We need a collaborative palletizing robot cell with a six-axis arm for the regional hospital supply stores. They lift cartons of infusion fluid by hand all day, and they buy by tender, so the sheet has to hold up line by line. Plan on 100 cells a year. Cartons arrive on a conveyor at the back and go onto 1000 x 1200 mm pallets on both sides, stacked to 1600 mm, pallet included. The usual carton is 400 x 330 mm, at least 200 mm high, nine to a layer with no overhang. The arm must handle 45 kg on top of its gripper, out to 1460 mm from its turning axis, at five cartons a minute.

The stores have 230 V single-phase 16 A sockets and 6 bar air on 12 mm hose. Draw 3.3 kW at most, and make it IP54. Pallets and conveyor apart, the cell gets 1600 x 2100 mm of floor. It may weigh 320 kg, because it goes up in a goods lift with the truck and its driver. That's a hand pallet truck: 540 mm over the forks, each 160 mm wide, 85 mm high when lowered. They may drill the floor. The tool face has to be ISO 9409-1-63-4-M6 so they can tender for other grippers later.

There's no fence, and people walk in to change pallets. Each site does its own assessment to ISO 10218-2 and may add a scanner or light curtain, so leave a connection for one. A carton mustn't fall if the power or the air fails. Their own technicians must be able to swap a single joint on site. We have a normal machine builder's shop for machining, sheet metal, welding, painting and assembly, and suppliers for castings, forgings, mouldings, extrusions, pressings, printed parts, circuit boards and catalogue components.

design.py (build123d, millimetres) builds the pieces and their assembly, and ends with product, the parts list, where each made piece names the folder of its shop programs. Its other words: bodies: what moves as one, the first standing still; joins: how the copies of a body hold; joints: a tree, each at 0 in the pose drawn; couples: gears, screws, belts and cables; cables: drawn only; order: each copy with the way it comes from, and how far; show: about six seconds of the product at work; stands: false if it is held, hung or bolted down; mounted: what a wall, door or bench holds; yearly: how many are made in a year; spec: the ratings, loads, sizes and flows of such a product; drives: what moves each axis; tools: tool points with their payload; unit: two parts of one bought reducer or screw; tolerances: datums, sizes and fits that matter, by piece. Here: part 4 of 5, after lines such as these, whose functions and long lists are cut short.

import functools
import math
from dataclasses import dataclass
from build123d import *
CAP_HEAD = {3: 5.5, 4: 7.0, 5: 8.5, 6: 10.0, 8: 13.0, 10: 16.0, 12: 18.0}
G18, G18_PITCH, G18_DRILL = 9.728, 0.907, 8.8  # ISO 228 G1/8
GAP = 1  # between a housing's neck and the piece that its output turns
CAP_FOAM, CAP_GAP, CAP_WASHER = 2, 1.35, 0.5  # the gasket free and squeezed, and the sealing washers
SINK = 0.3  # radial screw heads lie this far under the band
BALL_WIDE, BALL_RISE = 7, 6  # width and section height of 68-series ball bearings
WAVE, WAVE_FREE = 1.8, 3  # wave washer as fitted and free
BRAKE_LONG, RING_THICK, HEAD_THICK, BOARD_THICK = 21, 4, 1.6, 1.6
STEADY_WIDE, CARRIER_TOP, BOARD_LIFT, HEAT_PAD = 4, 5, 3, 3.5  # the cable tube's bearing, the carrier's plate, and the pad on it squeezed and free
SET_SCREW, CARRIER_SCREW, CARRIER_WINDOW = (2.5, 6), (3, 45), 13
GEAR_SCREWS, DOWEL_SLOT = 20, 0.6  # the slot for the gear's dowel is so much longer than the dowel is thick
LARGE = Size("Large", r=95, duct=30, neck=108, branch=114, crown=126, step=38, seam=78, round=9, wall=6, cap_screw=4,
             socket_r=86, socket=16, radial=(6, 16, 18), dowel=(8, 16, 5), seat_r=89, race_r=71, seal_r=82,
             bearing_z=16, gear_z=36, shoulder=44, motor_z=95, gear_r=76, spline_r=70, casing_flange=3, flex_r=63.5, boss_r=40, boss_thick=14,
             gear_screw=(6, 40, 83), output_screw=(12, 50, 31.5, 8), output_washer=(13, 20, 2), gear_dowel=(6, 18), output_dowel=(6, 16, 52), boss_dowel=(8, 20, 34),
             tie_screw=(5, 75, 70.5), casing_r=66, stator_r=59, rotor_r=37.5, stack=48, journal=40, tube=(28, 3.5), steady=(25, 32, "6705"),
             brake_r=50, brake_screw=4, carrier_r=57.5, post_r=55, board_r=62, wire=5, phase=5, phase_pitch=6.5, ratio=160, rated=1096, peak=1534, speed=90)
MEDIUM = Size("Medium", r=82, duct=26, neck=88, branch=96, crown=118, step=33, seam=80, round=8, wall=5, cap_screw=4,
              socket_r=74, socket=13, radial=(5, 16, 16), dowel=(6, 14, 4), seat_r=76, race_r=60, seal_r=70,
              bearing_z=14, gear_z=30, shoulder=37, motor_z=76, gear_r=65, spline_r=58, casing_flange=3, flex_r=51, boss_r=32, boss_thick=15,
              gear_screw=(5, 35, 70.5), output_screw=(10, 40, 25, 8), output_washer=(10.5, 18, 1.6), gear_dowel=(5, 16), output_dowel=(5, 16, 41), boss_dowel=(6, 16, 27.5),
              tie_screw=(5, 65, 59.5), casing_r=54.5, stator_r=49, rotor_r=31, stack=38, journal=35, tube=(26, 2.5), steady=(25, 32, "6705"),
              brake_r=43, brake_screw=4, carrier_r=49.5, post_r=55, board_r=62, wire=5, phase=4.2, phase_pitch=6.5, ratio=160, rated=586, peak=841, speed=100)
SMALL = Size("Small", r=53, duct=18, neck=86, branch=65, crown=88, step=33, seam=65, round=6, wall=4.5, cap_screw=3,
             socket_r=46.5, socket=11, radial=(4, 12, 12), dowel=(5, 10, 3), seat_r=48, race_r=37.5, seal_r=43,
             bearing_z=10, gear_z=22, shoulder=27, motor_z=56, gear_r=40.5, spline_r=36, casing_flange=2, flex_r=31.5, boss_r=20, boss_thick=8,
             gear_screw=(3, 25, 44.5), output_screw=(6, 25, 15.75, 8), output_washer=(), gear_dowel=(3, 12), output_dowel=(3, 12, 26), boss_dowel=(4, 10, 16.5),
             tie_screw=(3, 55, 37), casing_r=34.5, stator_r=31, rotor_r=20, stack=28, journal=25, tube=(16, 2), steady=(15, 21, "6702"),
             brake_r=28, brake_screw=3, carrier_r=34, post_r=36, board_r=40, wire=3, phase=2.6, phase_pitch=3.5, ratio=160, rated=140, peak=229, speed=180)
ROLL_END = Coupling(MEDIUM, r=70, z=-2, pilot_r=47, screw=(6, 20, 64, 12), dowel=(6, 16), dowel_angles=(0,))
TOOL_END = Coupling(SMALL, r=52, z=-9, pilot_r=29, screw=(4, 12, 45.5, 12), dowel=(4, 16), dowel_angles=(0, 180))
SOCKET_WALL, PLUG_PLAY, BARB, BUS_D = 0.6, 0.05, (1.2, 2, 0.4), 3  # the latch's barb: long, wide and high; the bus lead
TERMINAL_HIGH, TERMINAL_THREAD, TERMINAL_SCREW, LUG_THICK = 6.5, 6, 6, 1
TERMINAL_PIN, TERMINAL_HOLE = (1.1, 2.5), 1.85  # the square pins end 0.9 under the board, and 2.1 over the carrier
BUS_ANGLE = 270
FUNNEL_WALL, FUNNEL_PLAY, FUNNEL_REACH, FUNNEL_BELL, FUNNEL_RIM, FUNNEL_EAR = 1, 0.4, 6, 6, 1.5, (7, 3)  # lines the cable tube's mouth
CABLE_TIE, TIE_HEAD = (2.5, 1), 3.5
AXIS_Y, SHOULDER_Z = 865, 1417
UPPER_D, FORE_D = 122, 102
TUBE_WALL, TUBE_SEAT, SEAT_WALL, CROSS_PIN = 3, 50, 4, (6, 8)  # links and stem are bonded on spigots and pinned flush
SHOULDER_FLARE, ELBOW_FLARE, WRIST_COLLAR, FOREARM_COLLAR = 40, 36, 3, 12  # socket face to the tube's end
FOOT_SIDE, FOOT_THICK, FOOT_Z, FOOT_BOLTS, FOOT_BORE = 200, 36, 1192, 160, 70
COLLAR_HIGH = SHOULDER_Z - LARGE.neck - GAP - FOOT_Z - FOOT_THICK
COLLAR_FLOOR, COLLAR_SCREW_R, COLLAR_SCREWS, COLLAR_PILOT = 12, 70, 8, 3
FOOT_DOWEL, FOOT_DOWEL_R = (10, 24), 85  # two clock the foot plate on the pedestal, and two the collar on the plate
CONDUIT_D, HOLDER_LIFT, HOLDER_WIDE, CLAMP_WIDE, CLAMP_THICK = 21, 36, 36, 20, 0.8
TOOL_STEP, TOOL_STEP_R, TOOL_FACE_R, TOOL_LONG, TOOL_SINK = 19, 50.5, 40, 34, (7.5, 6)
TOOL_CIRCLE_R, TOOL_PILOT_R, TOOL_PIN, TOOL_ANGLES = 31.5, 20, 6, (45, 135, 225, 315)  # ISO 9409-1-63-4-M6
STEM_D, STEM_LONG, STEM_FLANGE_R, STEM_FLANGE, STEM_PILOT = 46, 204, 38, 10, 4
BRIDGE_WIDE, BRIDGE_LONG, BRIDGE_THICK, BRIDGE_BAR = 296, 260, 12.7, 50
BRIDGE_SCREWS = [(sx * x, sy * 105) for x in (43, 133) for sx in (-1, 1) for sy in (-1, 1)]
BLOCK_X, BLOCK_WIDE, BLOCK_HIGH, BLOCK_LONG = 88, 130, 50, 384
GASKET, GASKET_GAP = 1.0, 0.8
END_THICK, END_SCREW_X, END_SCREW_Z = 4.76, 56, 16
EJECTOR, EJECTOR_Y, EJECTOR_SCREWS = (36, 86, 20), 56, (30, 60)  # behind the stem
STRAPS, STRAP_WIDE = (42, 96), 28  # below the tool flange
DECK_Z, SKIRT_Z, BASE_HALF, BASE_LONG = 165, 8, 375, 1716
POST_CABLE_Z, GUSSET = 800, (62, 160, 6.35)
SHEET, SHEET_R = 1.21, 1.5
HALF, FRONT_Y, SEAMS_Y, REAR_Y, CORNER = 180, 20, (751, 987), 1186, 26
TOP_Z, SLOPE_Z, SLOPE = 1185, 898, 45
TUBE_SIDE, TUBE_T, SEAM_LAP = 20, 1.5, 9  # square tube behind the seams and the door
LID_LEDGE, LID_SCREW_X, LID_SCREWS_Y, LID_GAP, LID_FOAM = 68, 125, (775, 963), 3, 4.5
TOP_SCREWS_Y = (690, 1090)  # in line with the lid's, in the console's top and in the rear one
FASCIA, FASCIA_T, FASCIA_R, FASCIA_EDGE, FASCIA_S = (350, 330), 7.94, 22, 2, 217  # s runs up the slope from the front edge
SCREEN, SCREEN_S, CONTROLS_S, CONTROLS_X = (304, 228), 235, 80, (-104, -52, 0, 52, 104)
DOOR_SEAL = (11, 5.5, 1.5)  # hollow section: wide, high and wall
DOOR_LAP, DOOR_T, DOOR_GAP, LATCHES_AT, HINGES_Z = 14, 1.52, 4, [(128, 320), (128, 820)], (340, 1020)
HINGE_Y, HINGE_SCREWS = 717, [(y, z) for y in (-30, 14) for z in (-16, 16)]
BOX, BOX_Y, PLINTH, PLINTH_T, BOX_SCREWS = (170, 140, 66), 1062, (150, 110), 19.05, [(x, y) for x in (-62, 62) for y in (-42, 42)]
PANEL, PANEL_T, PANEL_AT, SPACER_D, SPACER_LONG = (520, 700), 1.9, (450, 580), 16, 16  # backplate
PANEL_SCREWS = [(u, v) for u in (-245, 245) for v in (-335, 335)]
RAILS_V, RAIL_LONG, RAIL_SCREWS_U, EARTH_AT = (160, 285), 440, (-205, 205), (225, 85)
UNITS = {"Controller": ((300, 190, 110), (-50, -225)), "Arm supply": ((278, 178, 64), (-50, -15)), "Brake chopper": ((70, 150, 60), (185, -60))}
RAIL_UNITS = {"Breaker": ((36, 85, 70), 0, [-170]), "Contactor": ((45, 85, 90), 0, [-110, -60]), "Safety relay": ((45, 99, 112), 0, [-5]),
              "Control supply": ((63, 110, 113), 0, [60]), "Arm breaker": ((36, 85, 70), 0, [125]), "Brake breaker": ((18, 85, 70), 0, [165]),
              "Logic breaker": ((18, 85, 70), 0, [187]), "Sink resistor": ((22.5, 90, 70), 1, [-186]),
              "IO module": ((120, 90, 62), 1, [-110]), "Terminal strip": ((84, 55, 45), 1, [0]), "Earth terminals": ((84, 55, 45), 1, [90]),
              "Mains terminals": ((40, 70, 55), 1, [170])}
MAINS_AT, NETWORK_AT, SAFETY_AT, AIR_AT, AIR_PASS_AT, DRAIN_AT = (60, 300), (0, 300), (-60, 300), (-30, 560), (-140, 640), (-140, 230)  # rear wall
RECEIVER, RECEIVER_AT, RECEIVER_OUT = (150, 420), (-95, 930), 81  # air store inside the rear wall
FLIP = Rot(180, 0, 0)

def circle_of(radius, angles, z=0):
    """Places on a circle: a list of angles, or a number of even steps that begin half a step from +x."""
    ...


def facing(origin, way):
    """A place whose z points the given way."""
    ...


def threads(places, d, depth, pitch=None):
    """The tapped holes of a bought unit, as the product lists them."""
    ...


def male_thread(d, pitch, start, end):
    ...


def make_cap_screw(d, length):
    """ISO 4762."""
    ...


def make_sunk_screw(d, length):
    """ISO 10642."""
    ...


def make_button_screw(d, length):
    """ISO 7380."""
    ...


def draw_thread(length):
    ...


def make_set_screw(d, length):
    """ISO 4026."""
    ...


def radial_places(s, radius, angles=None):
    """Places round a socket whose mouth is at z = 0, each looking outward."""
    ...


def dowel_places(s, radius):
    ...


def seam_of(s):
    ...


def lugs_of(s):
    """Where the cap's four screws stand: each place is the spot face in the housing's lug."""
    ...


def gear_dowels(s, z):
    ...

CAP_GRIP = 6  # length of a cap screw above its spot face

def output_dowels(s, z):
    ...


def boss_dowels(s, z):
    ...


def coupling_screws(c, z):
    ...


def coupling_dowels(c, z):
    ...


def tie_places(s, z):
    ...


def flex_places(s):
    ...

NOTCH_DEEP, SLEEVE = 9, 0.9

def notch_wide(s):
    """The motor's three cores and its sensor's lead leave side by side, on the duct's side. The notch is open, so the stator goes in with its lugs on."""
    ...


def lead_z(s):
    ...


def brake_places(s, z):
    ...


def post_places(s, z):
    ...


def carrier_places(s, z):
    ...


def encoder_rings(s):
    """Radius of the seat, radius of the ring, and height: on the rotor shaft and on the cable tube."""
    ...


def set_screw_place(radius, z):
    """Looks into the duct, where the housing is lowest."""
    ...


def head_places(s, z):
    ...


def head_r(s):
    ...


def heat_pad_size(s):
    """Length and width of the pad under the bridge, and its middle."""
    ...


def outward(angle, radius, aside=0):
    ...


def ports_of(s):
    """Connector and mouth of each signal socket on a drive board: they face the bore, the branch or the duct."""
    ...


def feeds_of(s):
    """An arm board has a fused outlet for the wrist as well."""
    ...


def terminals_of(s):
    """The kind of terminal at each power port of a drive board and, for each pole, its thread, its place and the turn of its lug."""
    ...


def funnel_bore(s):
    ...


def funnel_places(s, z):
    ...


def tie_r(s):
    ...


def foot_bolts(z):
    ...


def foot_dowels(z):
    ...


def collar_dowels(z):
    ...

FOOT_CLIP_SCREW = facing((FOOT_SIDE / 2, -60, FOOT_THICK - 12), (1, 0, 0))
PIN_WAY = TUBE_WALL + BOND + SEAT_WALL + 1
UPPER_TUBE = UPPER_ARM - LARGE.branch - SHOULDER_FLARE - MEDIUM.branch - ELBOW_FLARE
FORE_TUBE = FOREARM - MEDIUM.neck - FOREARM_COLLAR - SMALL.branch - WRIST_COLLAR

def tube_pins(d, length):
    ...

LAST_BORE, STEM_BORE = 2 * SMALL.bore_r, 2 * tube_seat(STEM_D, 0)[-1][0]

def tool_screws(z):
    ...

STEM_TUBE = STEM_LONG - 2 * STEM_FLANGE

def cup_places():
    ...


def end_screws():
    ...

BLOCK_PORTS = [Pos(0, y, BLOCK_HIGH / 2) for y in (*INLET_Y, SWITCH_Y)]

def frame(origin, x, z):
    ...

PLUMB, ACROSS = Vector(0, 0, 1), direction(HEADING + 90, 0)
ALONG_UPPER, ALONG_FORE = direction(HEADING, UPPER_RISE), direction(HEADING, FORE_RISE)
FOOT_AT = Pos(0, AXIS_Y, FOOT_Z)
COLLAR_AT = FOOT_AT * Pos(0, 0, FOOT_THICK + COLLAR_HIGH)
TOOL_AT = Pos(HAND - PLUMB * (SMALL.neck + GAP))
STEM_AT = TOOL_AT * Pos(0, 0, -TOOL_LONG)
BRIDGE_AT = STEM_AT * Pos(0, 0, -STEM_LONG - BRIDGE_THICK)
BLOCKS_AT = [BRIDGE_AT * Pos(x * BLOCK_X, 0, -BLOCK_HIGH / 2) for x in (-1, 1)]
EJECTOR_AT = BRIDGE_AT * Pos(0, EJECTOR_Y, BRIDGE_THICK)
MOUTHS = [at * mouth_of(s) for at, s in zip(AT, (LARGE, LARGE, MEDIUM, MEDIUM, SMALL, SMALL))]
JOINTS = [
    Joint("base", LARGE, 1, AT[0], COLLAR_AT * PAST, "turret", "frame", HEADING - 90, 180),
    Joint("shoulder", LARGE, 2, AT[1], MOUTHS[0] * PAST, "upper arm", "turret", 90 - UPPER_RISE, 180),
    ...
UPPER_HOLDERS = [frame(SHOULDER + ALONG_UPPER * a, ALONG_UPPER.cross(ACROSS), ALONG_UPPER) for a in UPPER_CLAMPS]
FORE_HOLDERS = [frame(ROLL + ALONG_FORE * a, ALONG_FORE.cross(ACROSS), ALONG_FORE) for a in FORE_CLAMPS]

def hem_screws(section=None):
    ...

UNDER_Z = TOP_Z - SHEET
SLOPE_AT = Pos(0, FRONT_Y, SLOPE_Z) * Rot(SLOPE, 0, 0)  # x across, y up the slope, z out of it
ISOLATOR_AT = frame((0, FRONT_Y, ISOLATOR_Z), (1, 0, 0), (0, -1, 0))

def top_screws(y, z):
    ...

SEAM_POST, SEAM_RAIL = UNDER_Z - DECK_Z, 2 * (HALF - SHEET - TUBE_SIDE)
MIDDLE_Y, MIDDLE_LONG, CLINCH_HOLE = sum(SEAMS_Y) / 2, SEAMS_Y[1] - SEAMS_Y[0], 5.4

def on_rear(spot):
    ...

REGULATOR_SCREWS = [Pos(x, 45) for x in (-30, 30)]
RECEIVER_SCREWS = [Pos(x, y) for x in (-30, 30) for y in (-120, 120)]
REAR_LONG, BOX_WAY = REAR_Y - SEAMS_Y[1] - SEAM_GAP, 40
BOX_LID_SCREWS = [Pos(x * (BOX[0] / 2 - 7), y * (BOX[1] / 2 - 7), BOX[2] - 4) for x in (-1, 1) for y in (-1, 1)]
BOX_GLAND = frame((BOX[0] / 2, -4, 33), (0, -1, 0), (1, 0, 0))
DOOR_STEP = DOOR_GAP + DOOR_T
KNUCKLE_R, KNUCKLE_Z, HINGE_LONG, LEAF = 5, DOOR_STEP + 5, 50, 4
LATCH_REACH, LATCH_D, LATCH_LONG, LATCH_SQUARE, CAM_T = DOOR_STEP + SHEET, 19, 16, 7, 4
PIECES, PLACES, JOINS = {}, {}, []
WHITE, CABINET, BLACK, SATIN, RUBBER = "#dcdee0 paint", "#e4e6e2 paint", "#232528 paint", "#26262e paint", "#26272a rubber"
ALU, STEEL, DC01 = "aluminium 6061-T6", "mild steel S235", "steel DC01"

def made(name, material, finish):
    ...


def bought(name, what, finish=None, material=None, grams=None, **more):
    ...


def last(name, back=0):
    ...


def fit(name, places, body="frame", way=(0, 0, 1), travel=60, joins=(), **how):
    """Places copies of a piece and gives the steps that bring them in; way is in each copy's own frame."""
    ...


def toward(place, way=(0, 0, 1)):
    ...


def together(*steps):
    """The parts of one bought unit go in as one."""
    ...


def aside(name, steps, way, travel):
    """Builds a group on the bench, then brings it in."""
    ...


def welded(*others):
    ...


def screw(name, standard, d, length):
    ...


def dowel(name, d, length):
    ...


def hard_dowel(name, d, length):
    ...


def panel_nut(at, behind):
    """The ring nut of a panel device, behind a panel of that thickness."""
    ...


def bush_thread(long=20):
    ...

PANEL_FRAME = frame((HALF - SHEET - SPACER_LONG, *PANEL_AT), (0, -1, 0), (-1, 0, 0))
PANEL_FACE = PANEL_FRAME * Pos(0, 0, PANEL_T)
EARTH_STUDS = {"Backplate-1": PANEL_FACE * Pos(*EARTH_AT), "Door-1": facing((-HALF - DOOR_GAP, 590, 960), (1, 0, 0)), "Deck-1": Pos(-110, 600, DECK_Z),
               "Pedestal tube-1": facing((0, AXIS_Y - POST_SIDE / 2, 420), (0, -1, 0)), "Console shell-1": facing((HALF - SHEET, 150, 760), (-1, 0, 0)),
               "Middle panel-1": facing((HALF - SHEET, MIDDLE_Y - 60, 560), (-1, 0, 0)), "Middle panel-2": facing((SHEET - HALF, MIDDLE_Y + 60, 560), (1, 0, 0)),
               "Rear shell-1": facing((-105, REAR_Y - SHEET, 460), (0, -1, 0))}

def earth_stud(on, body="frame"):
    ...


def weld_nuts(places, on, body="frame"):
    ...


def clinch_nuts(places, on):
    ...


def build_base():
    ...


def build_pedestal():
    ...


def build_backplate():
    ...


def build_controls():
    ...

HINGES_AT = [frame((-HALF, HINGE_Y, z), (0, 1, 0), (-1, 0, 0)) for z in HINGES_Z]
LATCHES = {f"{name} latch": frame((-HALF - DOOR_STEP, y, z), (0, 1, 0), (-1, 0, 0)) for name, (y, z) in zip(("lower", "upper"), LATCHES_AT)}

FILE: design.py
def hinge_screws(on_door, z):
    return [h * Pos(x, y, z) for h in HINGES_AT for x, y in HINGE_SCREWS if (x < 0) == on_door]


def build_door():
    flat = lambda x: frame((x - HALF - DOOR_GAP, 0, 0), (0, 1, 0), (1, 0, 0))
    door = fit(made("Door", DC01, CABINET), flat(-DOOR_T), "door") + earth_stud("Door-1", "door")
    door += fit(made("Door stiffener", STEEL, CABINET), flat(TUBE_SIDE / 2), "door", joins=welded("Door-1"))
    door += weld_nuts([p * FLIP for p in hinge_screws(True, DOOR_GAP)], "Door-1", "door")
    # The bulb shuts with 150 N in all. It is drawn at its free height, with its squeeze in the two sheets
    bulb = bought("Door gasket", f"self-adhesive hollow seal {DOOR_SEAL[0]} x {DOOR_SEAL[1]}, EPDM sponge, 0.05 N a mm at {DOOR_GAP} high", "dark grey foam", "foam", 40)
    door += fit(bulb, flat((DOOR_GAP - DOOR_SEAL[1]) / 2), "door", joins=[("Door-1", "glue")])
    steps, hinge = aside("door", door, (-1, 0, 0), 60), "stepped cabinet hinge 64 x 50, opens flat"
    for at in HINGES_AT:
        steps += together(fit(bought("Frame leaf", hinge, "black paint", "zinc", 40), at), fit(bought("Door leaf", hinge, "black paint", "zinc", 50), at, "door"))
    steps += fit(screw("Hinge screw", "ISO7380", 5, 12), hinge_screws(False, LEAF)) + fit("Hinge screw", hinge_screws(True, DOOR_STEP + LEAF), "door")
    latch, end = "quarter-turn latch M19 with its own stops", Pos(0, 0, -LATCH_LONG - CAM_T) * FLIP
    for body, at in LATCHES.items():
        steps += together(fit(bought("Latch housing", latch, "black paint", "zinc", 25, threads=male_thread(LATCH_D, 1, 0, -LATCH_LONG)), at, "door"),
                          fit(bought("Latch spindle", latch, "zinc steel", "zinc", 14, threads=threads([end], 5, 10)), at, body))
        nut = bought("Latch nut", "latch nut M19 x 1", "zinc steel", "steel", 8, threads=threads([Pos(0, 0, 5)], LATCH_D, 5, 1))
        steps += fit(nut, at * Pos(0, 0, -DOOR_T) * FLIP, "door")
        steps += fit(bought("Latch cam", "cranked latch tongue 44", "zinc steel", "steel", 30), at, body, (0, 0, -1))
        steps += fit(screw("Cam screw", "ISO7380", 5, 8), at * Pos(0, 0, -0.2) * end, body)
    return steps


def seam_frame(y, left, right, top):
    """Two posts and a rail in the open end of a section. A bead of white sealant closes each seam and each foot flange"""
    steps = []
    for side, wall in ((-1, left), (1, right)):
        steps += fit(made("Seam post", STEEL, CABINET), Pos(side * (SEAM_RAIL + TUBE_SIDE) / 2, y, DECK_Z), way=(-side, 0, 0), travel=40, joins=welded(wall))
    rail = frame((-SEAM_RAIL / 2, y, UNDER_Z - TUBE_SIDE / 2), (0, 1, 0), (1, 0, 0))
    return steps + fit(made("Seam rail", STEEL, CABINET), rail, way=(0, -1, 0), travel=40, joins=welded(top, last("Seam post"), last("Seam post", 1)))


def build_cabinet():
    console = fit(made("Console shell", DC01, CABINET), Pos()) + earth_stud("Console shell-1")
    console += fit(made("Backplate spacer", STEEL, CABINET), [PANEL_FRAME * Pos(u, v, -SPACER_LONG) for u, v in PANEL_SCREWS], joins=welded("Console shell-1"))
    console += fit(made("Door frame", DC01, CABINET), Pos(), way=(-1, 0, 0), joins=welded("Console shell-1"))
    console += weld_nuts([p * FLIP for p in hinge_screws(False, -SHEET)], "Door frame-1")
    console += fit(made("Console top", DC01, CABINET), Pos(), joins=welded("Console shell-1", "Door frame-1"))
    console += clinch_nuts([p * FLIP for p in top_screws(TOP_SCREWS_Y[0], UNDER_Z)], "Console top-1")
    console += seam_frame(SEAMS_Y[0] + SEAM_LAP - TUBE_SIDE / 2, "Door frame-1", "Console shell-1", "Console top-1") + build_controls()
    console += [{"group": "backplate", "steps": build_backplate()}, {"put": ["@backplate"], "path": [[-60, 0, 0], [0, 700, 0]]}]
    console += fit(screw("Backplate screw", "ISO4762", 6, 12), [PANEL_FACE * Pos(u, v) for u, v in PANEL_SCREWS], path=[[-200, 0, 0], [0, 700, 0]])
    steps = aside("console", console + build_door(), (0, 0, 1), 1100)
    rear = fit(made("Rear shell", DC01, CABINET), Pos()) + earth_stud("Rear shell-1")
    rear += fit(made("Rear top", DC01, CABINET), Pos(0, REAR_Y - REAR_LONG / 2, UNDER_Z), joins=welded("Rear shell-1"))
    rear += seam_frame(SEAMS_Y[1] - SEAM_LAP + TUBE_SIDE / 2, "Rear shell-1", "Rear shell-1", "Rear top-1")
    rear += clinch_nuts([Pos(x, BOX_Y + y, UNDER_Z) * FLIP for x, y in BOX_SCREWS] + [p * FLIP for p in top_screws(TOP_SCREWS_Y[1], UNDER_Z)], "Rear top-1")
    gland = bought("Gland", "cable gland M22 x 1.5 for 7 to 13", "black plastic", "PA6", 12, threads=bush_thread(12))
    socket = bought("Network socket", "RJ45 panel socket, 22 mm", "black plastic", "PA6", 20, threads=bush_thread())
    guard = bought("Safety socket", "M12 panel socket, 8 poles, 22 mm, for a two-channel scanner or light curtain", "black plastic", "PA6", 20, threads=bush_thread())
    cock = bought("Drain cock", "bulkhead ball cock M22 x 1.5 for 6 mm tube, 10 bar", "brass", "brass", 110, threads=bush_thread())
    for name, spot in ((gland, MAINS_AT), (gland, AIR_PASS_AT), (socket, NETWORK_AT), (guard, SAFETY_AT), (cock, DRAIN_AT)):
        rear += fit(name, on_rear(spot)) + panel_nut(on_rear(spot), SHEET)
    air = on_rear(AIR_AT)
    service = "air service unit G3/8, 1000 l/min: filter, regulator, non-return valve, then padlockable 3/2 dump valve and gauge"
    rear += fit(bought("Regulator", service, "light grey paint", "aluminium", 750, threads=threads([p * FLIP for p in REGULATOR_SCREWS], 5, 8)), air)
    rear += fit(screw("Regulator screw", "ISO4762", 5, 8), [air * p * Pos(0, 0, -SHEET) * FLIP for p in REGULATOR_SCREWS], travel=220)
    store = on_rear(RECEIVER_AT)
    receiver = bought("Air receiver", "air receiver 7 l, 10 bar, with relief valve 8 bar, pressure switch 24 V and drain port", "#2858b8 paint", "aluminium", 2400, threads=threads(RECEIVER_SCREWS, 6, 13))
    rear += fit(receiver, store * Pos(0, 0, -SHEET), path=[[0, -10, 0], [60, 0, 0], [0, -250, 0]]) + fit(screw("Receiver screw", "ISO7380", 6, 12), [store * p for p in RECEIVER_SCREWS])
    rear += fit(made("Box plinth", "acetal (POM)", "black plastic"), Pos(0, BOX_Y, TOP_Z))
    case, tapped = "die-cast enclosure 170 x 140 x 66, IP65", threads(BOX_LID_SCREWS, 4, 12) + threads([BOX_GLAND], 20, 3, 1.5)
    rear += fit(bought("Junction box", case, BLACK, "aluminium", 480, threads=tapped), BOX_AT)
    rear += fit(screw("Box screw", "ISO4762", 4, 25), [BOX_AT * Pos(x, y, 3) for x, y in BOX_SCREWS], travel=100)
    rear += fit(bought("Conduit elbow", "right-angle conduit gland M20 for 21 mm conduit", "black plastic", "PA6", 30, threads=male_thread(20, 1.5, 0, -8)), BOX_AT * BOX_GLAND)
    rear += fit(bought("Junction box lid", "lid of the enclosure 170 x 140", BLACK, "aluminium", 230), BOX_AT * Pos(0, 0, BOX[2] - 4))
    rear += fit(screw("Box lid screw", "ISO7380", 4, 12), [BOX_AT * p * Pos(0, 0, 4) for p in BOX_LID_SCREWS])
    steps += aside("rear section", rear, (0, 1, 0), 300)
    for turn in (0, 180):
        at = Pos(0, MIDDLE_Y, 0) * Rot(0, 0, turn)
        panel = fit(made("Middle panel", DC01, CABINET), at) + earth_stud(last("Middle panel"))
        panel += clinch_nuts([at * Pos(LID_SCREW_X, y - MIDDLE_Y, UNDER_Z - SHEET) * FLIP for y in LID_SCREWS_Y], last("Middle panel"))
        steps += aside(f"middle panel {turn}", panel, toward(at, (1, 0, 0)), 250)
    strip = bought("Lid seal", f"self-adhesive foam strip 12 x {LID_FOAM}", "dark grey foam", "foam", 5)
    steps += fit(strip, Pos(0, AXIS_Y, TOP_Z + 1), joins=[("Pedestal top-1", "glue")]) + fit(made("Middle lid", DC01, CABINET), Pos(0, MIDDLE_Y, UNDER_Z))
    steps += fit(bought("Lid screw", "ISO4762 M4x6", "stainless steel"), [p for y in LID_SCREWS_Y + TOP_SCREWS_Y for p in top_screws(y, TOP_Z)])
    return steps + fit(bought("Hem screw", "ISO4762 M5x10", "stainless steel"), [Pos(x, y, DECK_Z + SHEET) for x, y in hem_screws()], travel=30)


BOX_AT = Pos(0, BOX_Y, TOP_Z + PLINTH_T)
CLIP_SEAT = FOOT_AT * FOOT_CLIP_SCREW
CLIP_AT = frame(CLIP_SEAT.position, (0, 0, 1), (1, 0, 0))
# Bought units of each size: gear, output bearing, motor, brake and rotor bearing, with their grams. Gears have the pitch circles, flexsplines and
# ratings of their catalogue sizes; the circular splines, which the casing's skirt backs, the output bearings and the lip seals are made to order for these housings
CATALOGUE = {
    LARGE: ("size 50, 160:1, 1534 N m peak", (1210, 570, 1150), (1150, 2150), "118 x 48, 48 V, 8.6 N m, 1900 W", (2100, 750), "15 N m", (750, 120), "6808"),
    MEDIUM: ("size 40, 160:1, 841 N m peak", (790, 340, 600), (720, 1180), "98 x 38, 48 V, 4.7 N m, 1200 W", (1200, 400), "7.5 N m", (540, 85), "6807"),
    SMALL: ("size 25, 160:1, 229 N m peak", (200, 95, 130), (205, 345), "62 x 28, 48 V, 1.15 N m, 550 W", (360, 110), "1.6 N m", (220, 35), "6805"),
}

def build_drive(j):
    """Motor, gear and brake of one joint, built on the bench. The wave generator is pressed on while the shaft's bare end can stand on the anvil."""
    s, at, still, spin, back = j.size, j.at, j.housing_body, j.name + " rotor", (0, 0, -1)
    gear, gear_grams, _, motor, motor_grams, brake, brake_grams, ball = CATALOGUE[s]
    gear, motor, brake = "strain wave reducer " + gear, f"frameless motor {motor}, with winding thermistor", f"spring-applied brake {brake}, 48 V, with hand release"
    ball = f"sealed ball bearing {ball}, {s.journal} x {s.journal + 2 * BALL_RISE} x {BALL_WIDE}, clearance C3"
    own = lambda kind: f"{s.name} {kind}"
    rotor = fit(made(own("rotor shaft"), "alloy steel 42CrMo4", "steel"), at, spin)
    shaft = last(own("rotor shaft"))
    bearing = lambda z, way, seat=(): together(
        fit(bought(own("ball bearing inner"), ball, "steel", "steel", s.journal // 3), at * Pos(0, 0, z), spin, way, joins=[(shaft, "press")]),
        fit(bought(own("ball bearing outer"), ball, "steel", "steel", s.journal // 2), at * Pos(0, 0, z), still, joins=seat))
    rotor += fit(bought(own("magnet ring"), motor, "dark grey paint", "steel", motor_grams[1]), at, spin, travel=110, joins=[(shaft, "glue")]) + bearing(s.motor_z, back)
    drive = fit(made(own("motor casing"), ALU, "aluminium"), at, still)
    casing = last(own("motor casing"))
    washer = f"wave spring washer for a {s.journal + 2 * BALL_RISE} bearing, {WAVE_FREE} high free, {WAVE} fitted"
    drive += fit(bought(own("wave washer"), washer, "blackened steel", "spring steel"), at * Pos(0, 0, s.motor_z - WAVE), still, travel=90)
    drive += fit(bought(own("stator"), motor, "copper", "steel", motor_grams[0]), at, still, travel=90, joins=[(casing, "glue")])
    drive += fit(bought(own("lead grommet"), f"edge grommet for a notch {notch_wide(s)} x {NOTCH_DEEP}", RUBBER, "silicone", 1), at, still, joins=[(casing, "glue")])
    drive += aside(spin, rotor, toward(at), 130)
    drive += fit(bought(own("wave generator"), gear, "steel", "steel", gear_grams[2]), at, spin, back, 70, joins=[(shaft, "press")])
    drive += fit(made(own("end shield"), ALU, "aluminium"), at, still)
    drive += bearing(s.brake_z - BALL_WIDE, (0, 0, 1), [(last(own("end shield")), "press")])
    drive += fit(screw(own("tie screw"), "ISO4762", *s.tie_screw[:2]), [at * p for p in tie_places(s, s.carrier_z)], still, travel=110)
    drive += together(fit(bought(own("circular spline"), gear, "steel", "steel", gear_grams[0]), at, still, back, 70),
                      fit(bought(own("flexspline"), gear, "steel", "steel", gear_grams[1], threads=threads(flex_places(s), s.output_screw[0], s.boss_thick)), j.out, j.output_body))
    drive += together(fit(bought(own("brake"), brake, "blackened steel", "steel", brake_grams[0]), at, still),
                      fit(bought(own("brake disc"), brake, "steel", "steel", brake_grams[1]), at, spin, joins=[(shaft, "press")]))
    return drive + fit(screw(own("brake screw"), "ISO4762", s.brake_screw, 30), [at * p for p in brake_places(s, s.brake_z + BRAKE_LONG)], still)


def build_encoders(j):
    """Both rings, each held by a set screw, and over them the carrier with the cable tube's bearing and the read head."""
    s, at, still, back, steps = j.size, j.at, j.housing_body, (0, 0, -1), []
    own = lambda kind: f"{s.name} {kind}"
    for kind, what, body, grams in (("motor", "absolute 17 bit", j.name + " rotor", s.journal // 2), ("output", "absolute 20 bit", j.output_body, s.journal // 3)):
        seat, outside, z = encoder_rings(s)[kind]
        tapped = threads([set_screw_place(outside, z)], SET_SCREW[0], outside - seat, 0.45)
        steps += fit(bought(own(kind + " encoder ring"), f"{what} magnetic encoder ring, bore {2 * seat:.0f}", "dark grey paint", "steel", grams, threads=tapped), at, body)
        steps += fit(screw("Ring screw", "ISO4026", *SET_SCREW), at * set_screw_place(seat + SET_SCREW[1], z), body, travel=30)
    carrier = fit(made(own("drive carrier"), ALU, "aluminium"), at, still)
    cup, (bore, outside, number) = last(own("drive carrier")), s.steady
    steady = f"sealed ball bearing {number}, {bore} x {outside} x {STEADY_WIDE}"
    carrier += together(fit(bought(own("steady bearing outer"), steady, "steel", "steel", bore // 6), at, still, back, joins=[(cup, "press")]),
                        fit(bought(own("steady bearing inner"), steady, "steel", "steel", bore // 7), at, j.output_body, joins=[(last(own("cable tube")), "press")]))
    carrier += fit(bought(own("encoder head"), f"two-track encoder read head {2 * head_r(s):g}, 5 V", "#1d5a3a plastic", "FR4", s.journal // 3), at, still, back)
    carrier += fit(screw("Head screw", "ISO4762", 3, 6), [at * p * FLIP for p in head_places(s, s.head_z)], still)
    long, wide, _ = heat_pad_size(s)
    pad = bought(("Wrist" if s is SMALL else "Arm") + " heat pad", f"insulating thermal gap pad {long} x {wide} x {HEAT_PAD}, 5 W/m K", "#8fa6c0 rubber", "silicone", long * wide // 130)
    carrier += fit(pad, at * Pos(0, 0, s.carrier_end), still, joins=[(cup, "glue")])
    steps += aside(j.name + " carrier", carrier, toward(at), 60)
    return steps + fit(screw("Carrier screw", "ISO10642", *CARRIER_SCREW), [at * p for p in carrier_places(s, s.carrier_end - SINK)], still, travel=70)


def board_top(j):
    return j.at * Pos(0, 0, j.size.board_z + BOARD_THICK)


def connector_words(c):
    return "#ece6d4 plastic", "PA6 V0", round(c.wide * c.high * c.long / 500, 1)


SOCKETS, FUNNELS = {}, {}


def plug_in(j, ports):
    steps = []
    for port in ports:
        c, mouth = ports_of(j.size)[port]
        way_out = [list(toward(board_top(j) * mouth, (c.nose + 0.2, 0, 0))), list(toward(j.at, (0, 0, 60)))]
        plug = bought(c.name + " plug", "keyed cable plug with latch, " + c.what, *connector_words(c))
        steps += fit(plug, board_top(j) * mouth, j.housing_body, joins=[(SOCKETS[j.name, port], "snap")], path=way_out)
    return steps


def terminal_name(t, thread):
    return f"{t.name} terminal M{thread}"


def lug_seat(at, turn):
    return at * Pos(0, 0, TERMINAL_HIGH) * Rot(0, 0, turn)


def screw_down(j, port):
    """The ring lugs of a power port, each under its screw."""
    (t, poles), steps = terminals_of(j.size)[port], []
    for thread, at, turn in poles:
        seat = board_top(j) * lug_seat(at, turn)
        steps += fit(bought(f"{t.name} lug M{thread}", f"insulated ring lug M{thread} for {t.section}", "tin", "copper", t.core / 3), seat, j.housing_body)
        steps += fit(screw(f"Terminal screw M{thread}", "ISO7380", thread, TERMINAL_SCREW), seat * Pos(0, 0, LUG_THICK), j.housing_body)
    return steps


def build_board(j):
    """The drive board with its sockets, terminals and spacers, then its screws, the funnel, and the joint's own leads."""
    s, still, top, kind = j.size, j.housing_body, board_top(j), "Wrist" if j.size is SMALL else "Arm"
    name = made(kind + " drive board", "FR4", "green plastic")
    board, soldered = fit(name, top * Pos(0, 0, -BOARD_THICK), still), [(last(name), "solder")]
    spacer = bought("Board spacer", f"solder-on spacer 3.3 x 6 x {BOARD_LIFT}", "zinc steel", "steel", 0.45)
    board += fit(spacer, [j.at * p for p in post_places(s, s.carrier_end) + funnel_places(s, s.carrier_end)], still, (0, 0, -1), joins=soldered)
    for port, (c, mouth) in ports_of(s).items():
        board += fit(bought(c.name + " socket", "right-angle board socket, " + c.what, *connector_words(c)), top * mouth, still, joins=soldered)
        SOCKETS[j.name, port] = last(c.name + " socket")
    for t, poles in terminals_of(s).values():
        for thread, at, _ in poles:
            what = f"solder-in screw terminal M{thread}, {t.side} x {t.side}, {t.pins ** 2} pins {TERMINAL_PIN[1]} long, {t.amps} A continuous"
            tapped = threads([Pos(0, 0, TERMINAL_HIGH)], thread, TERMINAL_THREAD)
            board += fit(bought(terminal_name(t, thread), what, "tin", "brass", t.side ** 2 / 22, threads=tapped), top * at, still, joins=soldered)
    steps = aside(j.name + " board", board, toward(top), 60) + fit(screw("Board screw", "ISO4762", 3, 10), [top * p for p in post_places(s, 0)], still)
    steps += fit(made(kind + " lead funnel", "PA12", "white plastic"), top, still)
    FUNNELS[j.name] = last(kind + " lead funnel")
    steps += fit(screw("Funnel screw", "ISO4762", 3, 12), [top * p for p in funnel_places(s, FUNNEL_EAR[1])], still)
    return steps + screw_down(j, "motor") + plug_in(j, ("sensor", "encoder", "brake"))


def build_joint(j):
    """A joint module without its cap. The leads that pass through it are drawn in on the bench, one at a time, and hang out of both ends; the bus lead's contacts are then clicked into their plug."""
    s, at, still, turning, back = j.size, j.at, j.housing_body, j.output_body, (0, 0, -1)
    own = lambda kind: f"{s.name} {kind}"
    steps = fit(made(own("housing"), "aluminium A356", WHITE), at, still)  # the foundry heat-treats it to T6
    steps += fit(dowel(own("gear dowel"), *s.gear_dowel), [at * p for p in gear_dowels(s, s.gear_z)], still, back, joins=[(last(own("housing")), "press")])
    steps += aside(j.name + " drive", build_drive(j), toward(at, back), s.top)
    bearing, grams = f"crossed-roller bearing {2 * s.seat_r} x {s.gear_z - s.bearing_z}, rollers on {2 * s.race_r:g}, with mounting holes", CATALOGUE[s][2]
    rings = together(fit(bought(own("output bearing outer"), bearing, "steel", "steel", grams[0]), at, still, back),
                     fit(bought(own("output bearing inner"), bearing, "steel", "steel", grams[1]), j.out, turning))
    pin, pin_long, _ = s.boss_dowel
    rings += fit(hard_dowel(own("boss dowel"), pin, pin_long), [j.out * p for p in boss_dowels(s, s.flex_z - pin_long / 2)], turning, joins=[(last(own("output bearing inner")), "press")])
    steps += aside(j.name + " bearing", rings, toward(at, back), 60)
    d, length, radius = s.gear_screw
    steps += fit(screw(own("gear screw"), "ISO4762", d, length), [at * p * FLIP for p in circle_of(radius, GEAR_SCREWS, s.bearing_z)], still, travel=70)
    seal = bought(own("seal"), f"rotary lip seal {2 * s.seal_r} x {2 * s.seat_r}", RUBBER, "rubber NBR", s.seat_r // 4)
    steps += fit(seal, at, still, back, joins=[(last(own("housing")), "press")])
    name = made({"roll": "Roll output flange", "tool": "Tool output flange"}.get(j.name, own("output flange")), "aluminium 7075-T6", "aluminium")
    output = fit(name, j.out, turning) + fit(made(own("cable tube"), ALU, "aluminium"), j.out, turning, joins=[(last(name), "press")])
    pin, pin_long, _ = s.output_dowel
    output += fit(hard_dowel(own("output dowel"), pin, pin_long), [j.out * p for p in output_dowels(s, s.bearing_z - pin_long / 2)], turning, joins=[(last(name), "press")])
    output += fit(bought(own("grease ring"), f"V-ring for a {s.tube[0]} shaft", RUBBER, "rubber NBR", 2), j.out, turning, travel=s.top, joins=[(last(own("cable tube")), "press")])
    steps += aside(j.name + " output", output, toward(at, back), s.top)
    d, length, radius, count = s.output_screw
    seats = [j.out * p * FLIP for p in circle_of(radius, count, s.disc_z)]
    if s.output_washer:
        bore, outside, thick = s.output_washer
        washer = f"hardened washer {bore} x {outside} x {thick}, ISO 7092, 300 HV"
        steps += fit(bought(own("output washer"), washer, "blackened steel", "steel", round((outside ** 2 - bore ** 2) * thick / 162, 1)), seats, turning, travel=110)
        seats = [seat * Pos(0, 0, thick) for seat in seats]
    steps += fit(screw(own("output screw"), "ISO4762", d, length), seats, turning, travel=110)
    if j.name != "tool":
        bush = bought(own("bore bush"), f"split cable bush for a {2 * s.bore_r:g} hole", "black plastic", "PA6", 1)
        steps += fit(bush, j.out, turning, back, 90, joins=[(last(name), "press")])
    return steps + build_encoders(j) + build_board(j)


def bore_power(j):
    return "wrist feed" if j.name == "roll" else "bore power"


def close_joint(j):
    """On the standing arm: the leads from joint to joint, the tie on those that twist, and then the cap."""
    s, at, still = j.size, j.at, j.housing_body
    steps = plug_in(j, ("branch bus", "bore bus")) + screw_down(j, "branch power")
    if j.name != "tool":
        feed, funnel = feeds_of(s)[bore_power(j)], FUNNELS[j.name]
        tie = bought(feed.terminal.name + " lead tie", f"cable tie {CABLE_TIE[0]} x 100", "black plastic", "PA6", 0.2, flexible=True)
        steps += screw_down(j, bore_power(j)) + fit(tie, board_top(j) * outward(feed.angle, tie_r(s)), still, joins=[(funnel, "tie")], in_place="tied")
    steps += fit(made(f"{s.name} cap gasket", "foam", "#bcbec0 foam"), at * seam_of(s) * Pos(0, 0, (CAP_GAP - CAP_FOAM) / 2), still, travel=90)
    steps += fit(made(f"{s.name} cap", "PC-ABS", WHITE), at, still, travel=90)
    seats, d = [at * p * Pos(0, 0, CAP_GRIP) for p in lugs_of(s)], s.cap_screw
    steps += fit(bought(f"Sealing washer M{d}", f"captive sealing washer {d} x {CAP_HEAD[d]:g} x {CAP_WASHER}", "white plastic", "PA6", 0.02), seats, still, travel=80)
    return steps + fit(screw(f"{s.name} cap screw", "ISO4762", d, 12), [p * Pos(0, 0, CAP_WASHER) for p in seats], still, travel=80)


def close_socket(s, mouth, body, owner):
    """The pin that clocks one socket, its radial screws, and the band that covers them."""
    (d, length, _), (pin, pin_long, thread) = s.radial, s.dowel
    spigot = next(name for name, at in SPIGOTS.items() if (at - mouth.position).length < 2)
    name = bought(f"{s.name} socket dowel", f"dowel pin with draw thread M{thread}, DIN 7979, {pin} m6 x {pin_long}", "steel", "steel", round(pin ** 2 * pin_long / 220, 1),
                  threads=threads([Pos(0, 0, pin_long)], thread, draw_thread(pin_long)))
    steps = fit(name, [mouth * p for p in dowel_places(s, s.band_r - SINK - pin_long)], body, travel=40, joins=[(spigot, "press")])
    steps += fit(screw(f"{s.name} radial screw", "ISO10642", d, length), [mouth * p for p in radial_places(s, s.band_r - SINK)], body, travel=40)
    band = bought(f"{s.name} band", f"silicone band {s.socket} wide, stretched by 3 % to {2 * s.band_r}", "#dcdee0 rubber", "silicone", s.r / 9)
    return steps + fit(band, mouth, body, joins=[(owner, "press")], in_place="opened")


SPIGOTS = {"Large output flange-1": JOINTS[0].out.position, "Large output flange-2": JOINTS[1].out.position, "Shoulder flange-1": MOUTHS[1].position,
           "Elbow flange-1": MOUTHS[2].position, "Medium output flange-1": JOINTS[2].out.position, "Wrist flange-1": MOUTHS[4].position,
           "Small output flange-1": JOINTS[4].out.position}


def pin_tube(name, finish, tube, d, length, flanges, body):
    """The cross pins at both ends of a tube, driven while its glue is wet."""
    pin, places = bought(name, "ISO2338 {}x{}".format(*CROSS_PIN), finish), [tube * p * Pos(0, 0, -PIN_WAY) for p in tube_pins(d, length)]
    return [step for k, flange in enumerate(flanges) for step in fit(pin, places[2 * k:2 * k + 2], body, travel=30, joins=[(flange, "press")])]


def couple(name, c, at, body, flange, steps, seat):
    """The dowels in a face flange, the steps that bring its piece, and the screws, which bear at z = seat."""
    pins = fit(dowel(name + " dowel", *c.dowel), [at * p for p in coupling_dowels(c, c.z - c.dowel[1] / 2)], body, (0, 0, -1), joins=[(flange, "press")])
    bolt = bought(name + " screw", "ISO4762 M{}x{}".format(*c.screw), "blackened steel" if c is ROLL_END else "stainless steel")
    return pins + steps + fit(bolt, [at * p * FLIP for p in coupling_screws(c, seat)], body, travel=40)


def dress_tube(kind, d, holders, tube, body):
    """Each band is threaded through its holder's foot and drawn tight."""
    steps = []
    for at in holders:
        steps += fit(bought(kind + " conduit holder", f"slotted conduit holder for 21 mm conduit on a {d} tube", "black plastic", "PA6", 45), at, body, (1, 0, 0))
        steps += fit(bought(kind + " band clamp", f"bolt band clamp {d} x {CLAMP_WIDE}", "stainless steel", "stainless steel 304", 70, flexible=True), at, body,
                     joins=[(tube, "clamp"), (last(kind + " conduit holder"), "clamp")], in_place="threaded")
    return steps


def build_arm():
    base, shoulder, elbow, roll, pitch, tool = JOINTS
    pin, sunk = dowel("Foot dowel", *FOOT_DOWEL), FOOT_DOWEL[1] / 2
    steps = fit(pin, [FOOT_AT * p for p in foot_dowels(-sunk)], joins=[("Pedestal top-1", "press")]) + fit(made("Foot plate", ALU, "#c9cacd paint"), FOOT_AT)
    steps += fit(pin, [FOOT_AT * p for p in collar_dowels(FOOT_THICK - sunk)], joins=[("Foot plate-1", "press")]) + fit(made("Foot collar", ALU, WHITE), COLLAR_AT)
    steps += fit(screw("Collar screw", "ISO4762", 10, 40), [COLLAR_AT * p for p in circle_of(COLLAR_SCREW_R, COLLAR_SCREWS, COLLAR_FLOOR - COLLAR_HIGH)], travel=120)
    steps += fit(bought("Foot washer", "ISO7089 M12"), [FOOT_AT * p for p in foot_bolts(FOOT_THICK)], travel=100)
    steps += fit(bought("Foot screw", "ISO4762 M12x55", "stainless steel"), [FOOT_AT * p for p in foot_bolts(FOOT_THICK + 2.5)], travel=150)
    steps += fit(bought("Conduit clip", "P-clip for 21 mm conduit", "#45464a plastic", "PA6", 12), CLIP_AT) + fit(screw("Clip screw", "ISO7380", 5, 10), CLIP_AT * Pos(0, 0, 2))
    steps += aside("base joint", build_joint(base), PLUMB, 80) + close_socket(LARGE, COLLAR_AT, "frame", "Foot collar-1")
    steps += aside("shoulder joint", build_joint(shoulder), ACROSS, 80) + close_socket(LARGE, MOUTHS[0], "turret", "Large housing-1")
    tube = MOUTHS[1] * Pos(0, 0, SHOULDER_FLARE)
    link = fit(made("Shoulder flange", ALU, SATIN), MOUTHS[1], "upper arm")
    link += fit(made("Upper arm tube", ALU, SATIN), tube, "upper arm", travel=80, joins=[("Shoulder flange-1", "glue")])
    link += fit(made("Elbow flange", ALU, SATIN), MOUTHS[2], "upper arm", (0, 0, -1), 80, joins=[("Upper arm tube-1", "glue")])
    link += pin_tube("Link pin", "blackened steel", tube, UPPER_D, UPPER_TUBE, ("Shoulder flange-1", "Elbow flange-1"), "upper arm")
    steps += aside("upper arm link", link, ALONG_UPPER, 80) + close_socket(LARGE, MOUTHS[1], "upper arm", "Large housing-2")
    steps += aside("elbow joint", build_joint(elbow), ALONG_UPPER, 80) + close_socket(MEDIUM, MOUTHS[2], "upper arm", "Medium housing-1")
    steps += aside("roll joint", build_joint(roll), -ACROSS, 80) + close_socket(MEDIUM, MOUTHS[3], "elbow link", "Medium housing-2")
    tube = roll.out * Pos(0, 0, -FOREARM_COLLAR) * FLIP
    link = fit(made("Forearm flange", ALU, SATIN), roll.out, "forearm")
    link += fit(made("Forearm tube", ALU, SATIN), tube, "forearm", travel=80, joins=[("Forearm flange-1", "glue")])
    link += fit(made("Wrist flange", ALU, SATIN), MOUTHS[4], "forearm", (0, 0, -1), 80, joins=[("Forearm tube-1", "glue")])
    link += pin_tube("Link pin", "blackened steel", tube, FORE_D, FORE_TUBE, ("Forearm flange-1", "Wrist flange-1"), "forearm")
    steps += couple("Forearm", ROLL_END, roll.out, "forearm", "Roll output flange-1", aside("forearm link", link, ALONG_FORE, 80), -FOREARM_COLLAR)
    steps += aside("pitch joint", build_joint(pitch), ALONG_FORE, 80) + close_socket(SMALL, MOUTHS[4], "forearm", "Small housing-1")
    steps += aside("tool joint", build_joint(tool), ACROSS, 80) + close_socket(SMALL, MOUTHS[5], "wrist", "Small housing-2")
    bung = bought("Bore plug", f"blanking plug for a {LAST_BORE:g} bore", RUBBER, "rubber EPDM", 2)
    steps += fit(bung, tool.out * Pos(0, 0, SMALL.disc_z), "hand", (0, 0, -1), joins=[("Tool output flange-1", "press")])
    flange = fit(made("Tool flange", ALU, "#e0e0de paint"), TOOL_AT, "hand", (0, 0, -1))
    steps += couple("Tool flange", TOOL_END, tool.out, "hand", "Tool output flange-1", flange, TOOL_SINK[1] - TOOL_STEP - GAP)
    steps += [step for j in JOINTS for step in close_joint(j)]
    return steps + dress_tube("Upper", UPPER_D, UPPER_HOLDERS, "Upper arm tube-1", "upper arm") + dress_tube("Forearm", FORE_D, FORE_HOLDERS, "Forearm tube-1", "forearm")


def block_end_at(block, side):
    return block * frame((0, side * BLOCK_LONG / 2, 0), (-side, 0, 0), (0, side, 0))


def screw_stem(flange):
    """Each screw comes in from the side, between the stem's two flanges."""
    name, steps = bought("Stem screw", "ISO4762 M6x20", "stainless steel"), []
    for seat in tool_screws(STEM_FLANGE):
        steps += fit(name, flange * seat, "hand", path=[list(toward(flange, (0, 0, 70))), list(toward(flange, (5 * seat.position.X, 5 * seat.position.Y, 0)))])
    return steps


def build_gripper():
    silver, down = "aluminium", (0, 0, -1)
    top, bottom = STEM_AT * FLIP, STEM_AT * Pos(0, 0, -STEM_LONG)
    stem = fit(made("Stem flange", ALU, silver), bottom, "hand")
    tube = bottom * Pos(0, 0, STEM_FLANGE)
    stem += fit(made("Stem tube", ALU, silver), tube, "hand", joins=[("Stem flange-1", "glue")])
    stem += fit("Stem flange", top, "hand", down, joins=[("Stem tube-1", "glue")])
    stem += pin_tube("Stem pin", "stainless steel", tube, STEM_D, STEM_TUBE, ("Stem flange-1", "Stem flange-2"), "hand")
    bung = bought("Stem plug", f"blanking plug for a {STEM_BORE:.0f} bore", RUBBER, "rubber EPDM", 9)
    stem += fit(bung, bottom * Pos(0, 0, -STEM_PILOT), "hand", down, joins=[("Stem flange-1", "press")])
    steps = fit(dowel("Tool pin", TOOL_PIN, 16), STEM_AT * Pos(TOOL_CIRCLE_R, 0, -8), "hand", down, joins=[("Tool flange-1", "press")])
    steps += aside("stem", stem, down, 60)
    steps += screw_stem(top)
    blocks = fit(made("Bridge plate", ALU, silver), BRIDGE_AT, "hand")
    blocks += fit("Tool pin", bottom * Pos(TOOL_CIRCLE_R, 0, -8), "hand", joins=[("Bridge plate-1", "press")])
    cup = bought("Suction cup", "bellows suction cup 42, G1/8, with flow limiter", "#2a62e0 rubber", "silicone", 22, threads=male_thread(G18, G18_PITCH, 0, 6))
    for k, block in enumerate(BLOCKS_AT, 1):
        unit = fit(made("Vacuum block", "aluminium 6063-T6", "aluminium"), block, "hand")
        for side in (-1, 1):
            end = block_end_at(block, side)
            unit += fit(made("Block gasket", "rubber NBR", RUBBER), end * Pos(0, 0, (GASKET_GAP - GASKET) / 2), "hand")
            unit += fit(made("Block end", ALU, "#3a3b42 paint"), end * Pos(0, 0, GASKET_GAP), "hand")
            unit += fit(bought("Block end screw", "ISO4762 M5x16", "stainless steel"), [end * Pos(x, z, GASKET_GAP + END_THICK) for x, z in end_screws()], "hand")
        port = male_thread(G18, G18_PITCH, 0, -6)
        unit += fit(bought("Air fitting", "push-in fitting G1/8 to 8 mm", "stainless steel", "brass", 14, threads=port), [block * p for p in BLOCK_PORTS[:2]], "hand")
        unit += fit(bought("Vacuum switch", "vacuum switch G1/8, 24 V", "stainless steel", "brass", 25, threads=port), block * BLOCK_PORTS[2], "hand")
        unit += fit(cup, [block * p for p in cup_places()], "hand", down)
        blocks += aside(f"block {k}", unit, down, 60)
    blocks += fit(bought("Bridge screw", "ISO4762 M6x20", "stainless steel"), [BRIDGE_AT * Pos(x, y, BRIDGE_THICK) for x, y in BRIDGE_SCREWS], "hand")
    ejector = "multi-stage vacuum ejector, 6 bar, with silencer, non-return valve, normally open supply valve and normally shut blow-off valve of 400 l/min, pilots 24 V 40 mA"
    blocks += fit(bought("Ejector", ejector, "light grey paint", "aluminium", 280), EJECTOR_AT, "hand")
    blocks += fit(screw("Ejector screw", "ISO4762", 4, 30), [EJECTOR_AT * Pos(0, y, EJECTOR[2]) for y in EJECTOR_SCREWS], "hand")
    steps += aside("gripper", blocks, down, 60) + screw_stem(bottom)
    strap = bought("Stem strap", "hook-and-loop strap 28", "black fabric", "fabric", 6)
    return steps + fit(strap, [STEM_AT * Pos(0, 0, -z - STRAP_WIDE / 2) for z in STRAPS], "hand", joins=[("Stem tube-1", "tie")], in_place="wound")


SPARE_KEYS_AT = [SLOPE_AT * Pos(CONTROLS_X[-1] + 4, 18, z) * Rot(0, 0, turn) for z, turn in ((3.5, 12), (10.6, -12))]
MAINS_PLUG_AT, COUPLING_AT = facing((700, 1810, 28), (-1, 0, 0)), facing((720, 1900, 11), (-1, 0, 0))  # on the floor behind the wing
UNION_AT = facing((635, 1230, 335), (1, 0, -0.95))
ORDER = build_base() + build_pedestal() + build_cabinet() + build_arm() + build_gripper()
ORDER += fit(bought("Mains plug", "IEC 60309 plug 230 V 16 A, 2P+E", "#2858b8 plastic", "PA6", 130), MAINS_PLUG_AT)
ORDER += [step for at in SPARE_KEYS_AT for step in fit(bought("Cabinet key", "socket key for quarter-turn latches", "chrome", "zinc", 14), at)]
ORDER += fit(bought("Air coupling", "quick coupling for 12 mm hose", "brass", "brass", 70), COUPLING_AT)
ORDER += fit(bought("Hose union", "push-in union for 12 mm hose", "white plastic", "PBT", 14), UNION_AT)


def copies(name, shape):
    return [place * shape for _, place in PLACES[name]]


def screws(name):
    """Copies of a standard screw, made to the size in its name."""
    standard, size = PIECES[name]["bought"].split(" M")
    make = {"ISO4762": make_cap_screw, "ISO10642": make_sunk_screw, "ISO7380": make_button_screw, "ISO4026": make_set_screw}[standard]
    return copies(name, make(*map(float, size.split("x"))))


# ---------------------------------------------------------------- cables and hoses
RED_CORE, BLACK_CORE, GREY_LEAD, EARTH_CORE, BUS_LEAD = "#c02820 rubber", "black rubber", "#9a9c9e rubber", "#7fb030 rubber", "#7040a0 rubber"
BLUE_CORE, BRAKE_CORE, LOGIC_CORE, STOP_LEAD, PALE_TUBE = "#2848b0 rubber", "#e07820 rubber", "#7a4a28 rubber", "#e0c020 rubber", "#d8d8d4 plastic"
SIGNAL_D, AIR_D, BEND = 4, 8, 3.15  # BEND: radius in diameters


def laid(corners, radius):
    """Stations of a cable that runs straight from corner to corner, each a (body, point), and rounds them."""
    points = [Vector(p) for _, p in corners]
    ways = [(b - a).normalized() for a, b in zip(points, points[1:])]
    stations = [(corners[0][0], points[0], ways[0])]
    for (body, _), p, before, after in zip(corners[1:], points[1:], ways, ways[1:]):
        half = math.radians(before.get_angle(after)) / 2
        reach = radius * math.tan(half)
        middle = (body, p + (after - before).normalized() * radius * (1 / math.cos(half) - 1) if half > 0.01 else p, (before + after).normalized())
        stations += [(body, p - before * reach, before), middle, (body, p + after * reach, after)] if half > 0.05 else [middle]
    return [*stations, (corners[-1][0], points[-1], ways[-1])]


def hung(stations):
    """Stations of a hose that hangs through its points; where no direction is given it follows its neighbours."""
    points = [Vector(s[1]) for s in stations]
    slope = lambda k: (points[k + 1] - points[k]).normalized() + (points[k] - points[k - 1]).normalized()
    return [(s[0], points[k], (Vector(s[2]) if len(s) > 2 else slope(k)).normalized()) for k, s in enumerate(stations)]


def cable(d, finish, stations):
    return {"d": d, "finish": finish, "through": [[body, [round(v, 2) for v in p], [round(v, 4) for v in way]] for body, p, way in stations]}


def wire(d, finish, corners):
    """Corners without a body are on the frame."""
    return cable(d, finish, laid([c if isinstance(c, tuple) and isinstance(c[0], str) else ("frame", c) for c in corners], BEND * d))


def spot(at, x=0, y=0, z=0):
    return (at * Pos(x, y, z)).position


# inside the arm
def plug_tail(j, port):
    """Where a lead leaves its plug, in the joint's own frame."""
    c, mouth = ports_of(j.size)[port]
    return Pos(0, 0, j.size.board_z + BOARD_THICK) * mouth * Pos(c.grip, 0, c.high / 2)


def lug_tail(j, port, pole):
    """Where a core leaves its lug, likewise."""
    t, poles = terminals_of(j.size)[port]
    return Pos(0, 0, j.size.board_z + BOARD_THICK) * lug_seat(*poles[pole][1:]) * Pos(t.lug, 0, LUG_THICK / 2)


def bore_way(j, lane):
    """From the board over the funnel and down the cable tube, where the lead twists, to the output flange; lanes 0 and 1 are the 48 V cores, and 2 the bus."""
    if lane == 2:
        tail, down = plug_tail(j, "bore bus"), outward(BUS_ANGLE, funnel_bore(j.size) - 1.1 * BUS_D)
    else:
        feed = feeds_of(j.size)[bore_power(j)]
        tail, down = lug_tail(j, bore_power(j), lane), outward(feed.angle, feed.down[0], feed.down[1] * (1 - 2 * lane))
    (x, y, _), z = down.position, tail.position.Z
    return [(j.housing_body, spot(j.at, *tail.position)), (j.housing_body, spot(j.at, x, y, z)), (j.output_body, spot(j.at, x, y, j.size.disc_z))]


def branch_way(j, lane, aim=None):
    """From the board down between drive and barrel, to the corner from which it leaves through the branch in line with aim."""
    s, tail = j.size, (plug_tail(j, "branch bus") if lane == 2 else lug_tail(j, "branch power", lane)).position
    gap = (s.gear_r + s.r - s.wall) / 2 + 1.5
    _, y, z = spot(j.at.inverse(), *aim) if aim else (0, tail.Y, s.neck + 1.2 * s.wire * (lane - 1))
    return [(j.housing_body, spot(j.at, *p)) for p in (tail, (math.sqrt(gap ** 2 - tail.Y ** 2), tail.Y, tail.Z), (gap, y, z))]


def joint_to_joint(first, second, lane):
    """One lead from a board to the next one out."""
    if second.name == "elbow":
        return branch_way(first, lane) + branch_way(second, lane)[::-1]
    if second.name == "shoulder":
        bore = bore_way(second, lane)
        return branch_way(first, lane, bore[-1][1]) + bore[::-1]
    bore = bore_way(first, lane)
    return bore + branch_way(second, lane, bore[-1][1])[::-1]


def duct_lead(j, port, d, radius, z):
    """From the brake or the read head, at that radius and height, through the carrier's slot or window and up to its plug."""
    tail = plug_tail(j, port)
    out = tail.position + Vector(toward(tail, (1, 0, 0))) * (BEND * d + 2)
    start = Vector(out.X, out.Y).normalized() * radius
    return wire(d, BLACK_CORE, [(j.housing_body, spot(j.at, *p)) for p in ((start.X, start.Y, z), (out.X, out.Y, z), out, tail.position)])

def stator_lead(j, tail, d, y):
    """From the winding through the casing's notch at y, round the end shield and up the duct to the board."""
    s, z = j.size, lead_z(j.size)
    start, riser = -math.sqrt((s.stator_r - 3) ** 2 - y ** 2), min(-s.gear_r, tail.X) - BEND * d - 1
    return wire(d, BLACK_CORE, [(j.housing_body, spot(j.at, *p)) for p in ((start, y, z), (riser, y, z), (riser, tail.Y, tail.Z), tail)])


def arm_cables():
    cables = []
    for first, second in zip(JOINTS, JOINTS[1:]):
        for lane, finish in enumerate((RED_CORE, BLACK_CORE, BUS_LEAD)):
            cables.append(wire(BUS_D if lane == 2 else second.size.wire, finish, joint_to_joint(first, second, lane)))
    for j in JOINTS:
        s = j.size
        cables += [stator_lead(j, lug_tail(j, "motor", pole).position, s.phase, (1 - pole) * s.phase_pitch) for pole in range(3)]
        cables += [stator_lead(j, plug_tail(j, "sensor").position, 1.8, notch_wide(s) / 2 - SLEEVE - 1.5),
                   duct_lead(j, "brake", 2, s.brake_r, s.brake_z + BRAKE_LONG - 1.5), duct_lead(j, "encoder", 1.8, head_r(s) - 0.5, s.head_z - 3)]
    return cables


# inside the cabinet
def terminal(name, step=0, row=1, copy=0, out=140):
    """A terminal of a unit on the backplate, and the corner in front of it; step counts across the unit, and row is top or bottom."""
    if name in UNITS:
        (_, high, deep), (u, v) = UNITS[name]
        v, w = v + high / 2 - 12, deep + 10
    else:
        (_, high, deep), rail, along = RAIL_UNITS[name]
        u, v, w = along[copy], RAILS_V[rail] + row * (high / 2 - 7), 4 + 0.7 * deep
    return [spot(PANEL_FACE, u + 12 * step, v, w), spot(PANEL_FACE, u + 12 * step, v, out)]


def behind(at, depth, stub=30):
    """The corner behind a panel device, and its terminal."""
    return [spot(at, z=-depth - stub), spot(at, z=-depth)]


def between(d, finish, start, end, out):
    return wire(d, finish, terminal(*start, out=out) + terminal(*end, out=out)[::-1])


def past_pedestal(z, x=105):
    return [(10, 725, z), (x, 775, z), (x, 1000, z)]


def earth_cables():
    """From the earth terminals to each stud, to both supplies and to the cord's terminal; the door's lead twists beside the hinges."""
    stud = lambda on, stub=40: behind(EARTH_STUDS[on] * FLIP, 14, stub)
    by_hinges = lambda body, z: (body, (-HALF + 40, HINGE_Y - 45, z))
    ways = [((3, -1), 150, stud("Backplate-1", 136)), ((2, -1), 225, stud("Pedestal tube-1")), ((3, 1), 240, stud("Console shell-1", 100)),
            ((2, 1), 215, [by_hinges("frame", 760), *[("door", p) for p in (by_hinges("door", 930)[1], *stud("Door-1", 30))]]), ((1, 1), 262, stud("Deck-1", 60)),
            ((-1, 1), 228, [(40, 725, 560), *stud("Middle panel-1", 50)]), ((-2, 1), 272, [(-105, 760, 532), (-105, 890, 532), *stud("Middle panel-2", 30)]),
            ((0, 1), 284, [(-105, 760, 508), (-105, 1000, 508), *stud("Rear shell-1")])]
    cables = [wire(4, EARTH_CORE, terminal("Earth terminals", *at, out=out) + way) for at, out, way in ways]
    ends = ((-1, ("Arm supply", 2), 204), (-3, ("Control supply", -1.5), 128), (1, ("Mains terminals", -1, -1), 70))
    return cables + [between(4, EARTH_CORE, ("Earth terminals", step, -1), end, out) for step, end, out in ends]


CONTROLS_AT = [SLOPE_AT * Pos(x, CONTROLS_S, FASCIA_T) for x in CONTROLS_X]


def power_cables():
    """Mains, and the 48 V of motors, brakes and logic."""
    switch = lambda x, y: behind(ISOLATOR_AT * Pos(x, y), SHEET + 56, 50)
    cables = [wire(9, GREY_LEAD, terminal("Mains terminals", 0.5, -1, out=170) + switch(0, 20)), wire(9, GREY_LEAD, terminal("Breaker", out=200) + switch(0, -20)),
              between(9, GREY_LEAD, ("Breaker", -0.7, -1), ("Arm supply", -7), 150), between(6, GREY_LEAD, ("Breaker", 0.7, -1), ("Control supply", 0, -1), 160),
              between(5, RED_CORE, ("Arm supply", 8), ("Arm breaker", 0, -1), 100), between(5, RED_CORE, ("Arm breaker",), ("Contactor", 0, -1, 0), 140),
              between(5, RED_CORE, ("Contactor", 0, 1, 0), ("Contactor", 0, 1, 1), 120),
              between(4, RED_CORE, ("Contactor", 0.6, -1, 1), ("Brake chopper", -1), 135), between(4, BLACK_CORE, ("Arm supply", 5), ("Brake chopper", 1), 110)]
    brake_rail = ((("Arm supply", 7), ("Brake breaker", 0, -1), 90), (("Brake breaker", -0.3), ("Contactor", 1.3, -1, 0), 130), (("Contactor", 1.3, 1, 0), ("Contactor", 1.3, 1, 1), 108),
                  (("Contactor", 1.3, -1, 1), ("Terminal strip", 3, -1), 152), (("Terminal strip", 2, -1), ("Controller", -5), 166))
    logic_rail = ((("Arm supply", 6), ("Logic breaker", 0, -1), 106), (("Logic breaker",), ("Terminal strip", 3), 100), (("Terminal strip", 2), ("Controller", -4), 196))
    short = ((("Brake chopper", -1.8), ("Contactor", -0.8, -1, 1), 126), (("Contactor", 0.65, 1, 1), ("Contactor", 0.65, 1, 0), 94),
             (("Contactor", -0.8, -1, 0), ("Sink resistor",), 114), (("Sink resistor", 0, -1), ("Arm supply", -4), 122))
    for d, finish, rail in ((BUS_D, BRAKE_CORE, brake_rail), (BUS_D, LOGIC_CORE, logic_rail), (4, RED_CORE, short)):
        cables += [between(d, finish, *way) for way in rail]
    sources = (terminal("Contactor", 0, -1, 1, 165), terminal("Arm supply", -1, out=155), terminal("Controller", -6, out=175))
    for lane, (source, finish) in enumerate(zip(sources, (RED_CORE, BLACK_CORE, BUS_LEAD))):
        bore = bore_way(JOINTS[0], lane)
        x, y, _ = bore[-1][1]
        z = POST_CABLE_Z + (6 if lane == 2 else -3)
        cables.append(wire(BUS_D if lane == 2 else LARGE.wire, finish, [*source, (x, 720, z), (x, y, z), *bore[::-1]]))
    return cables
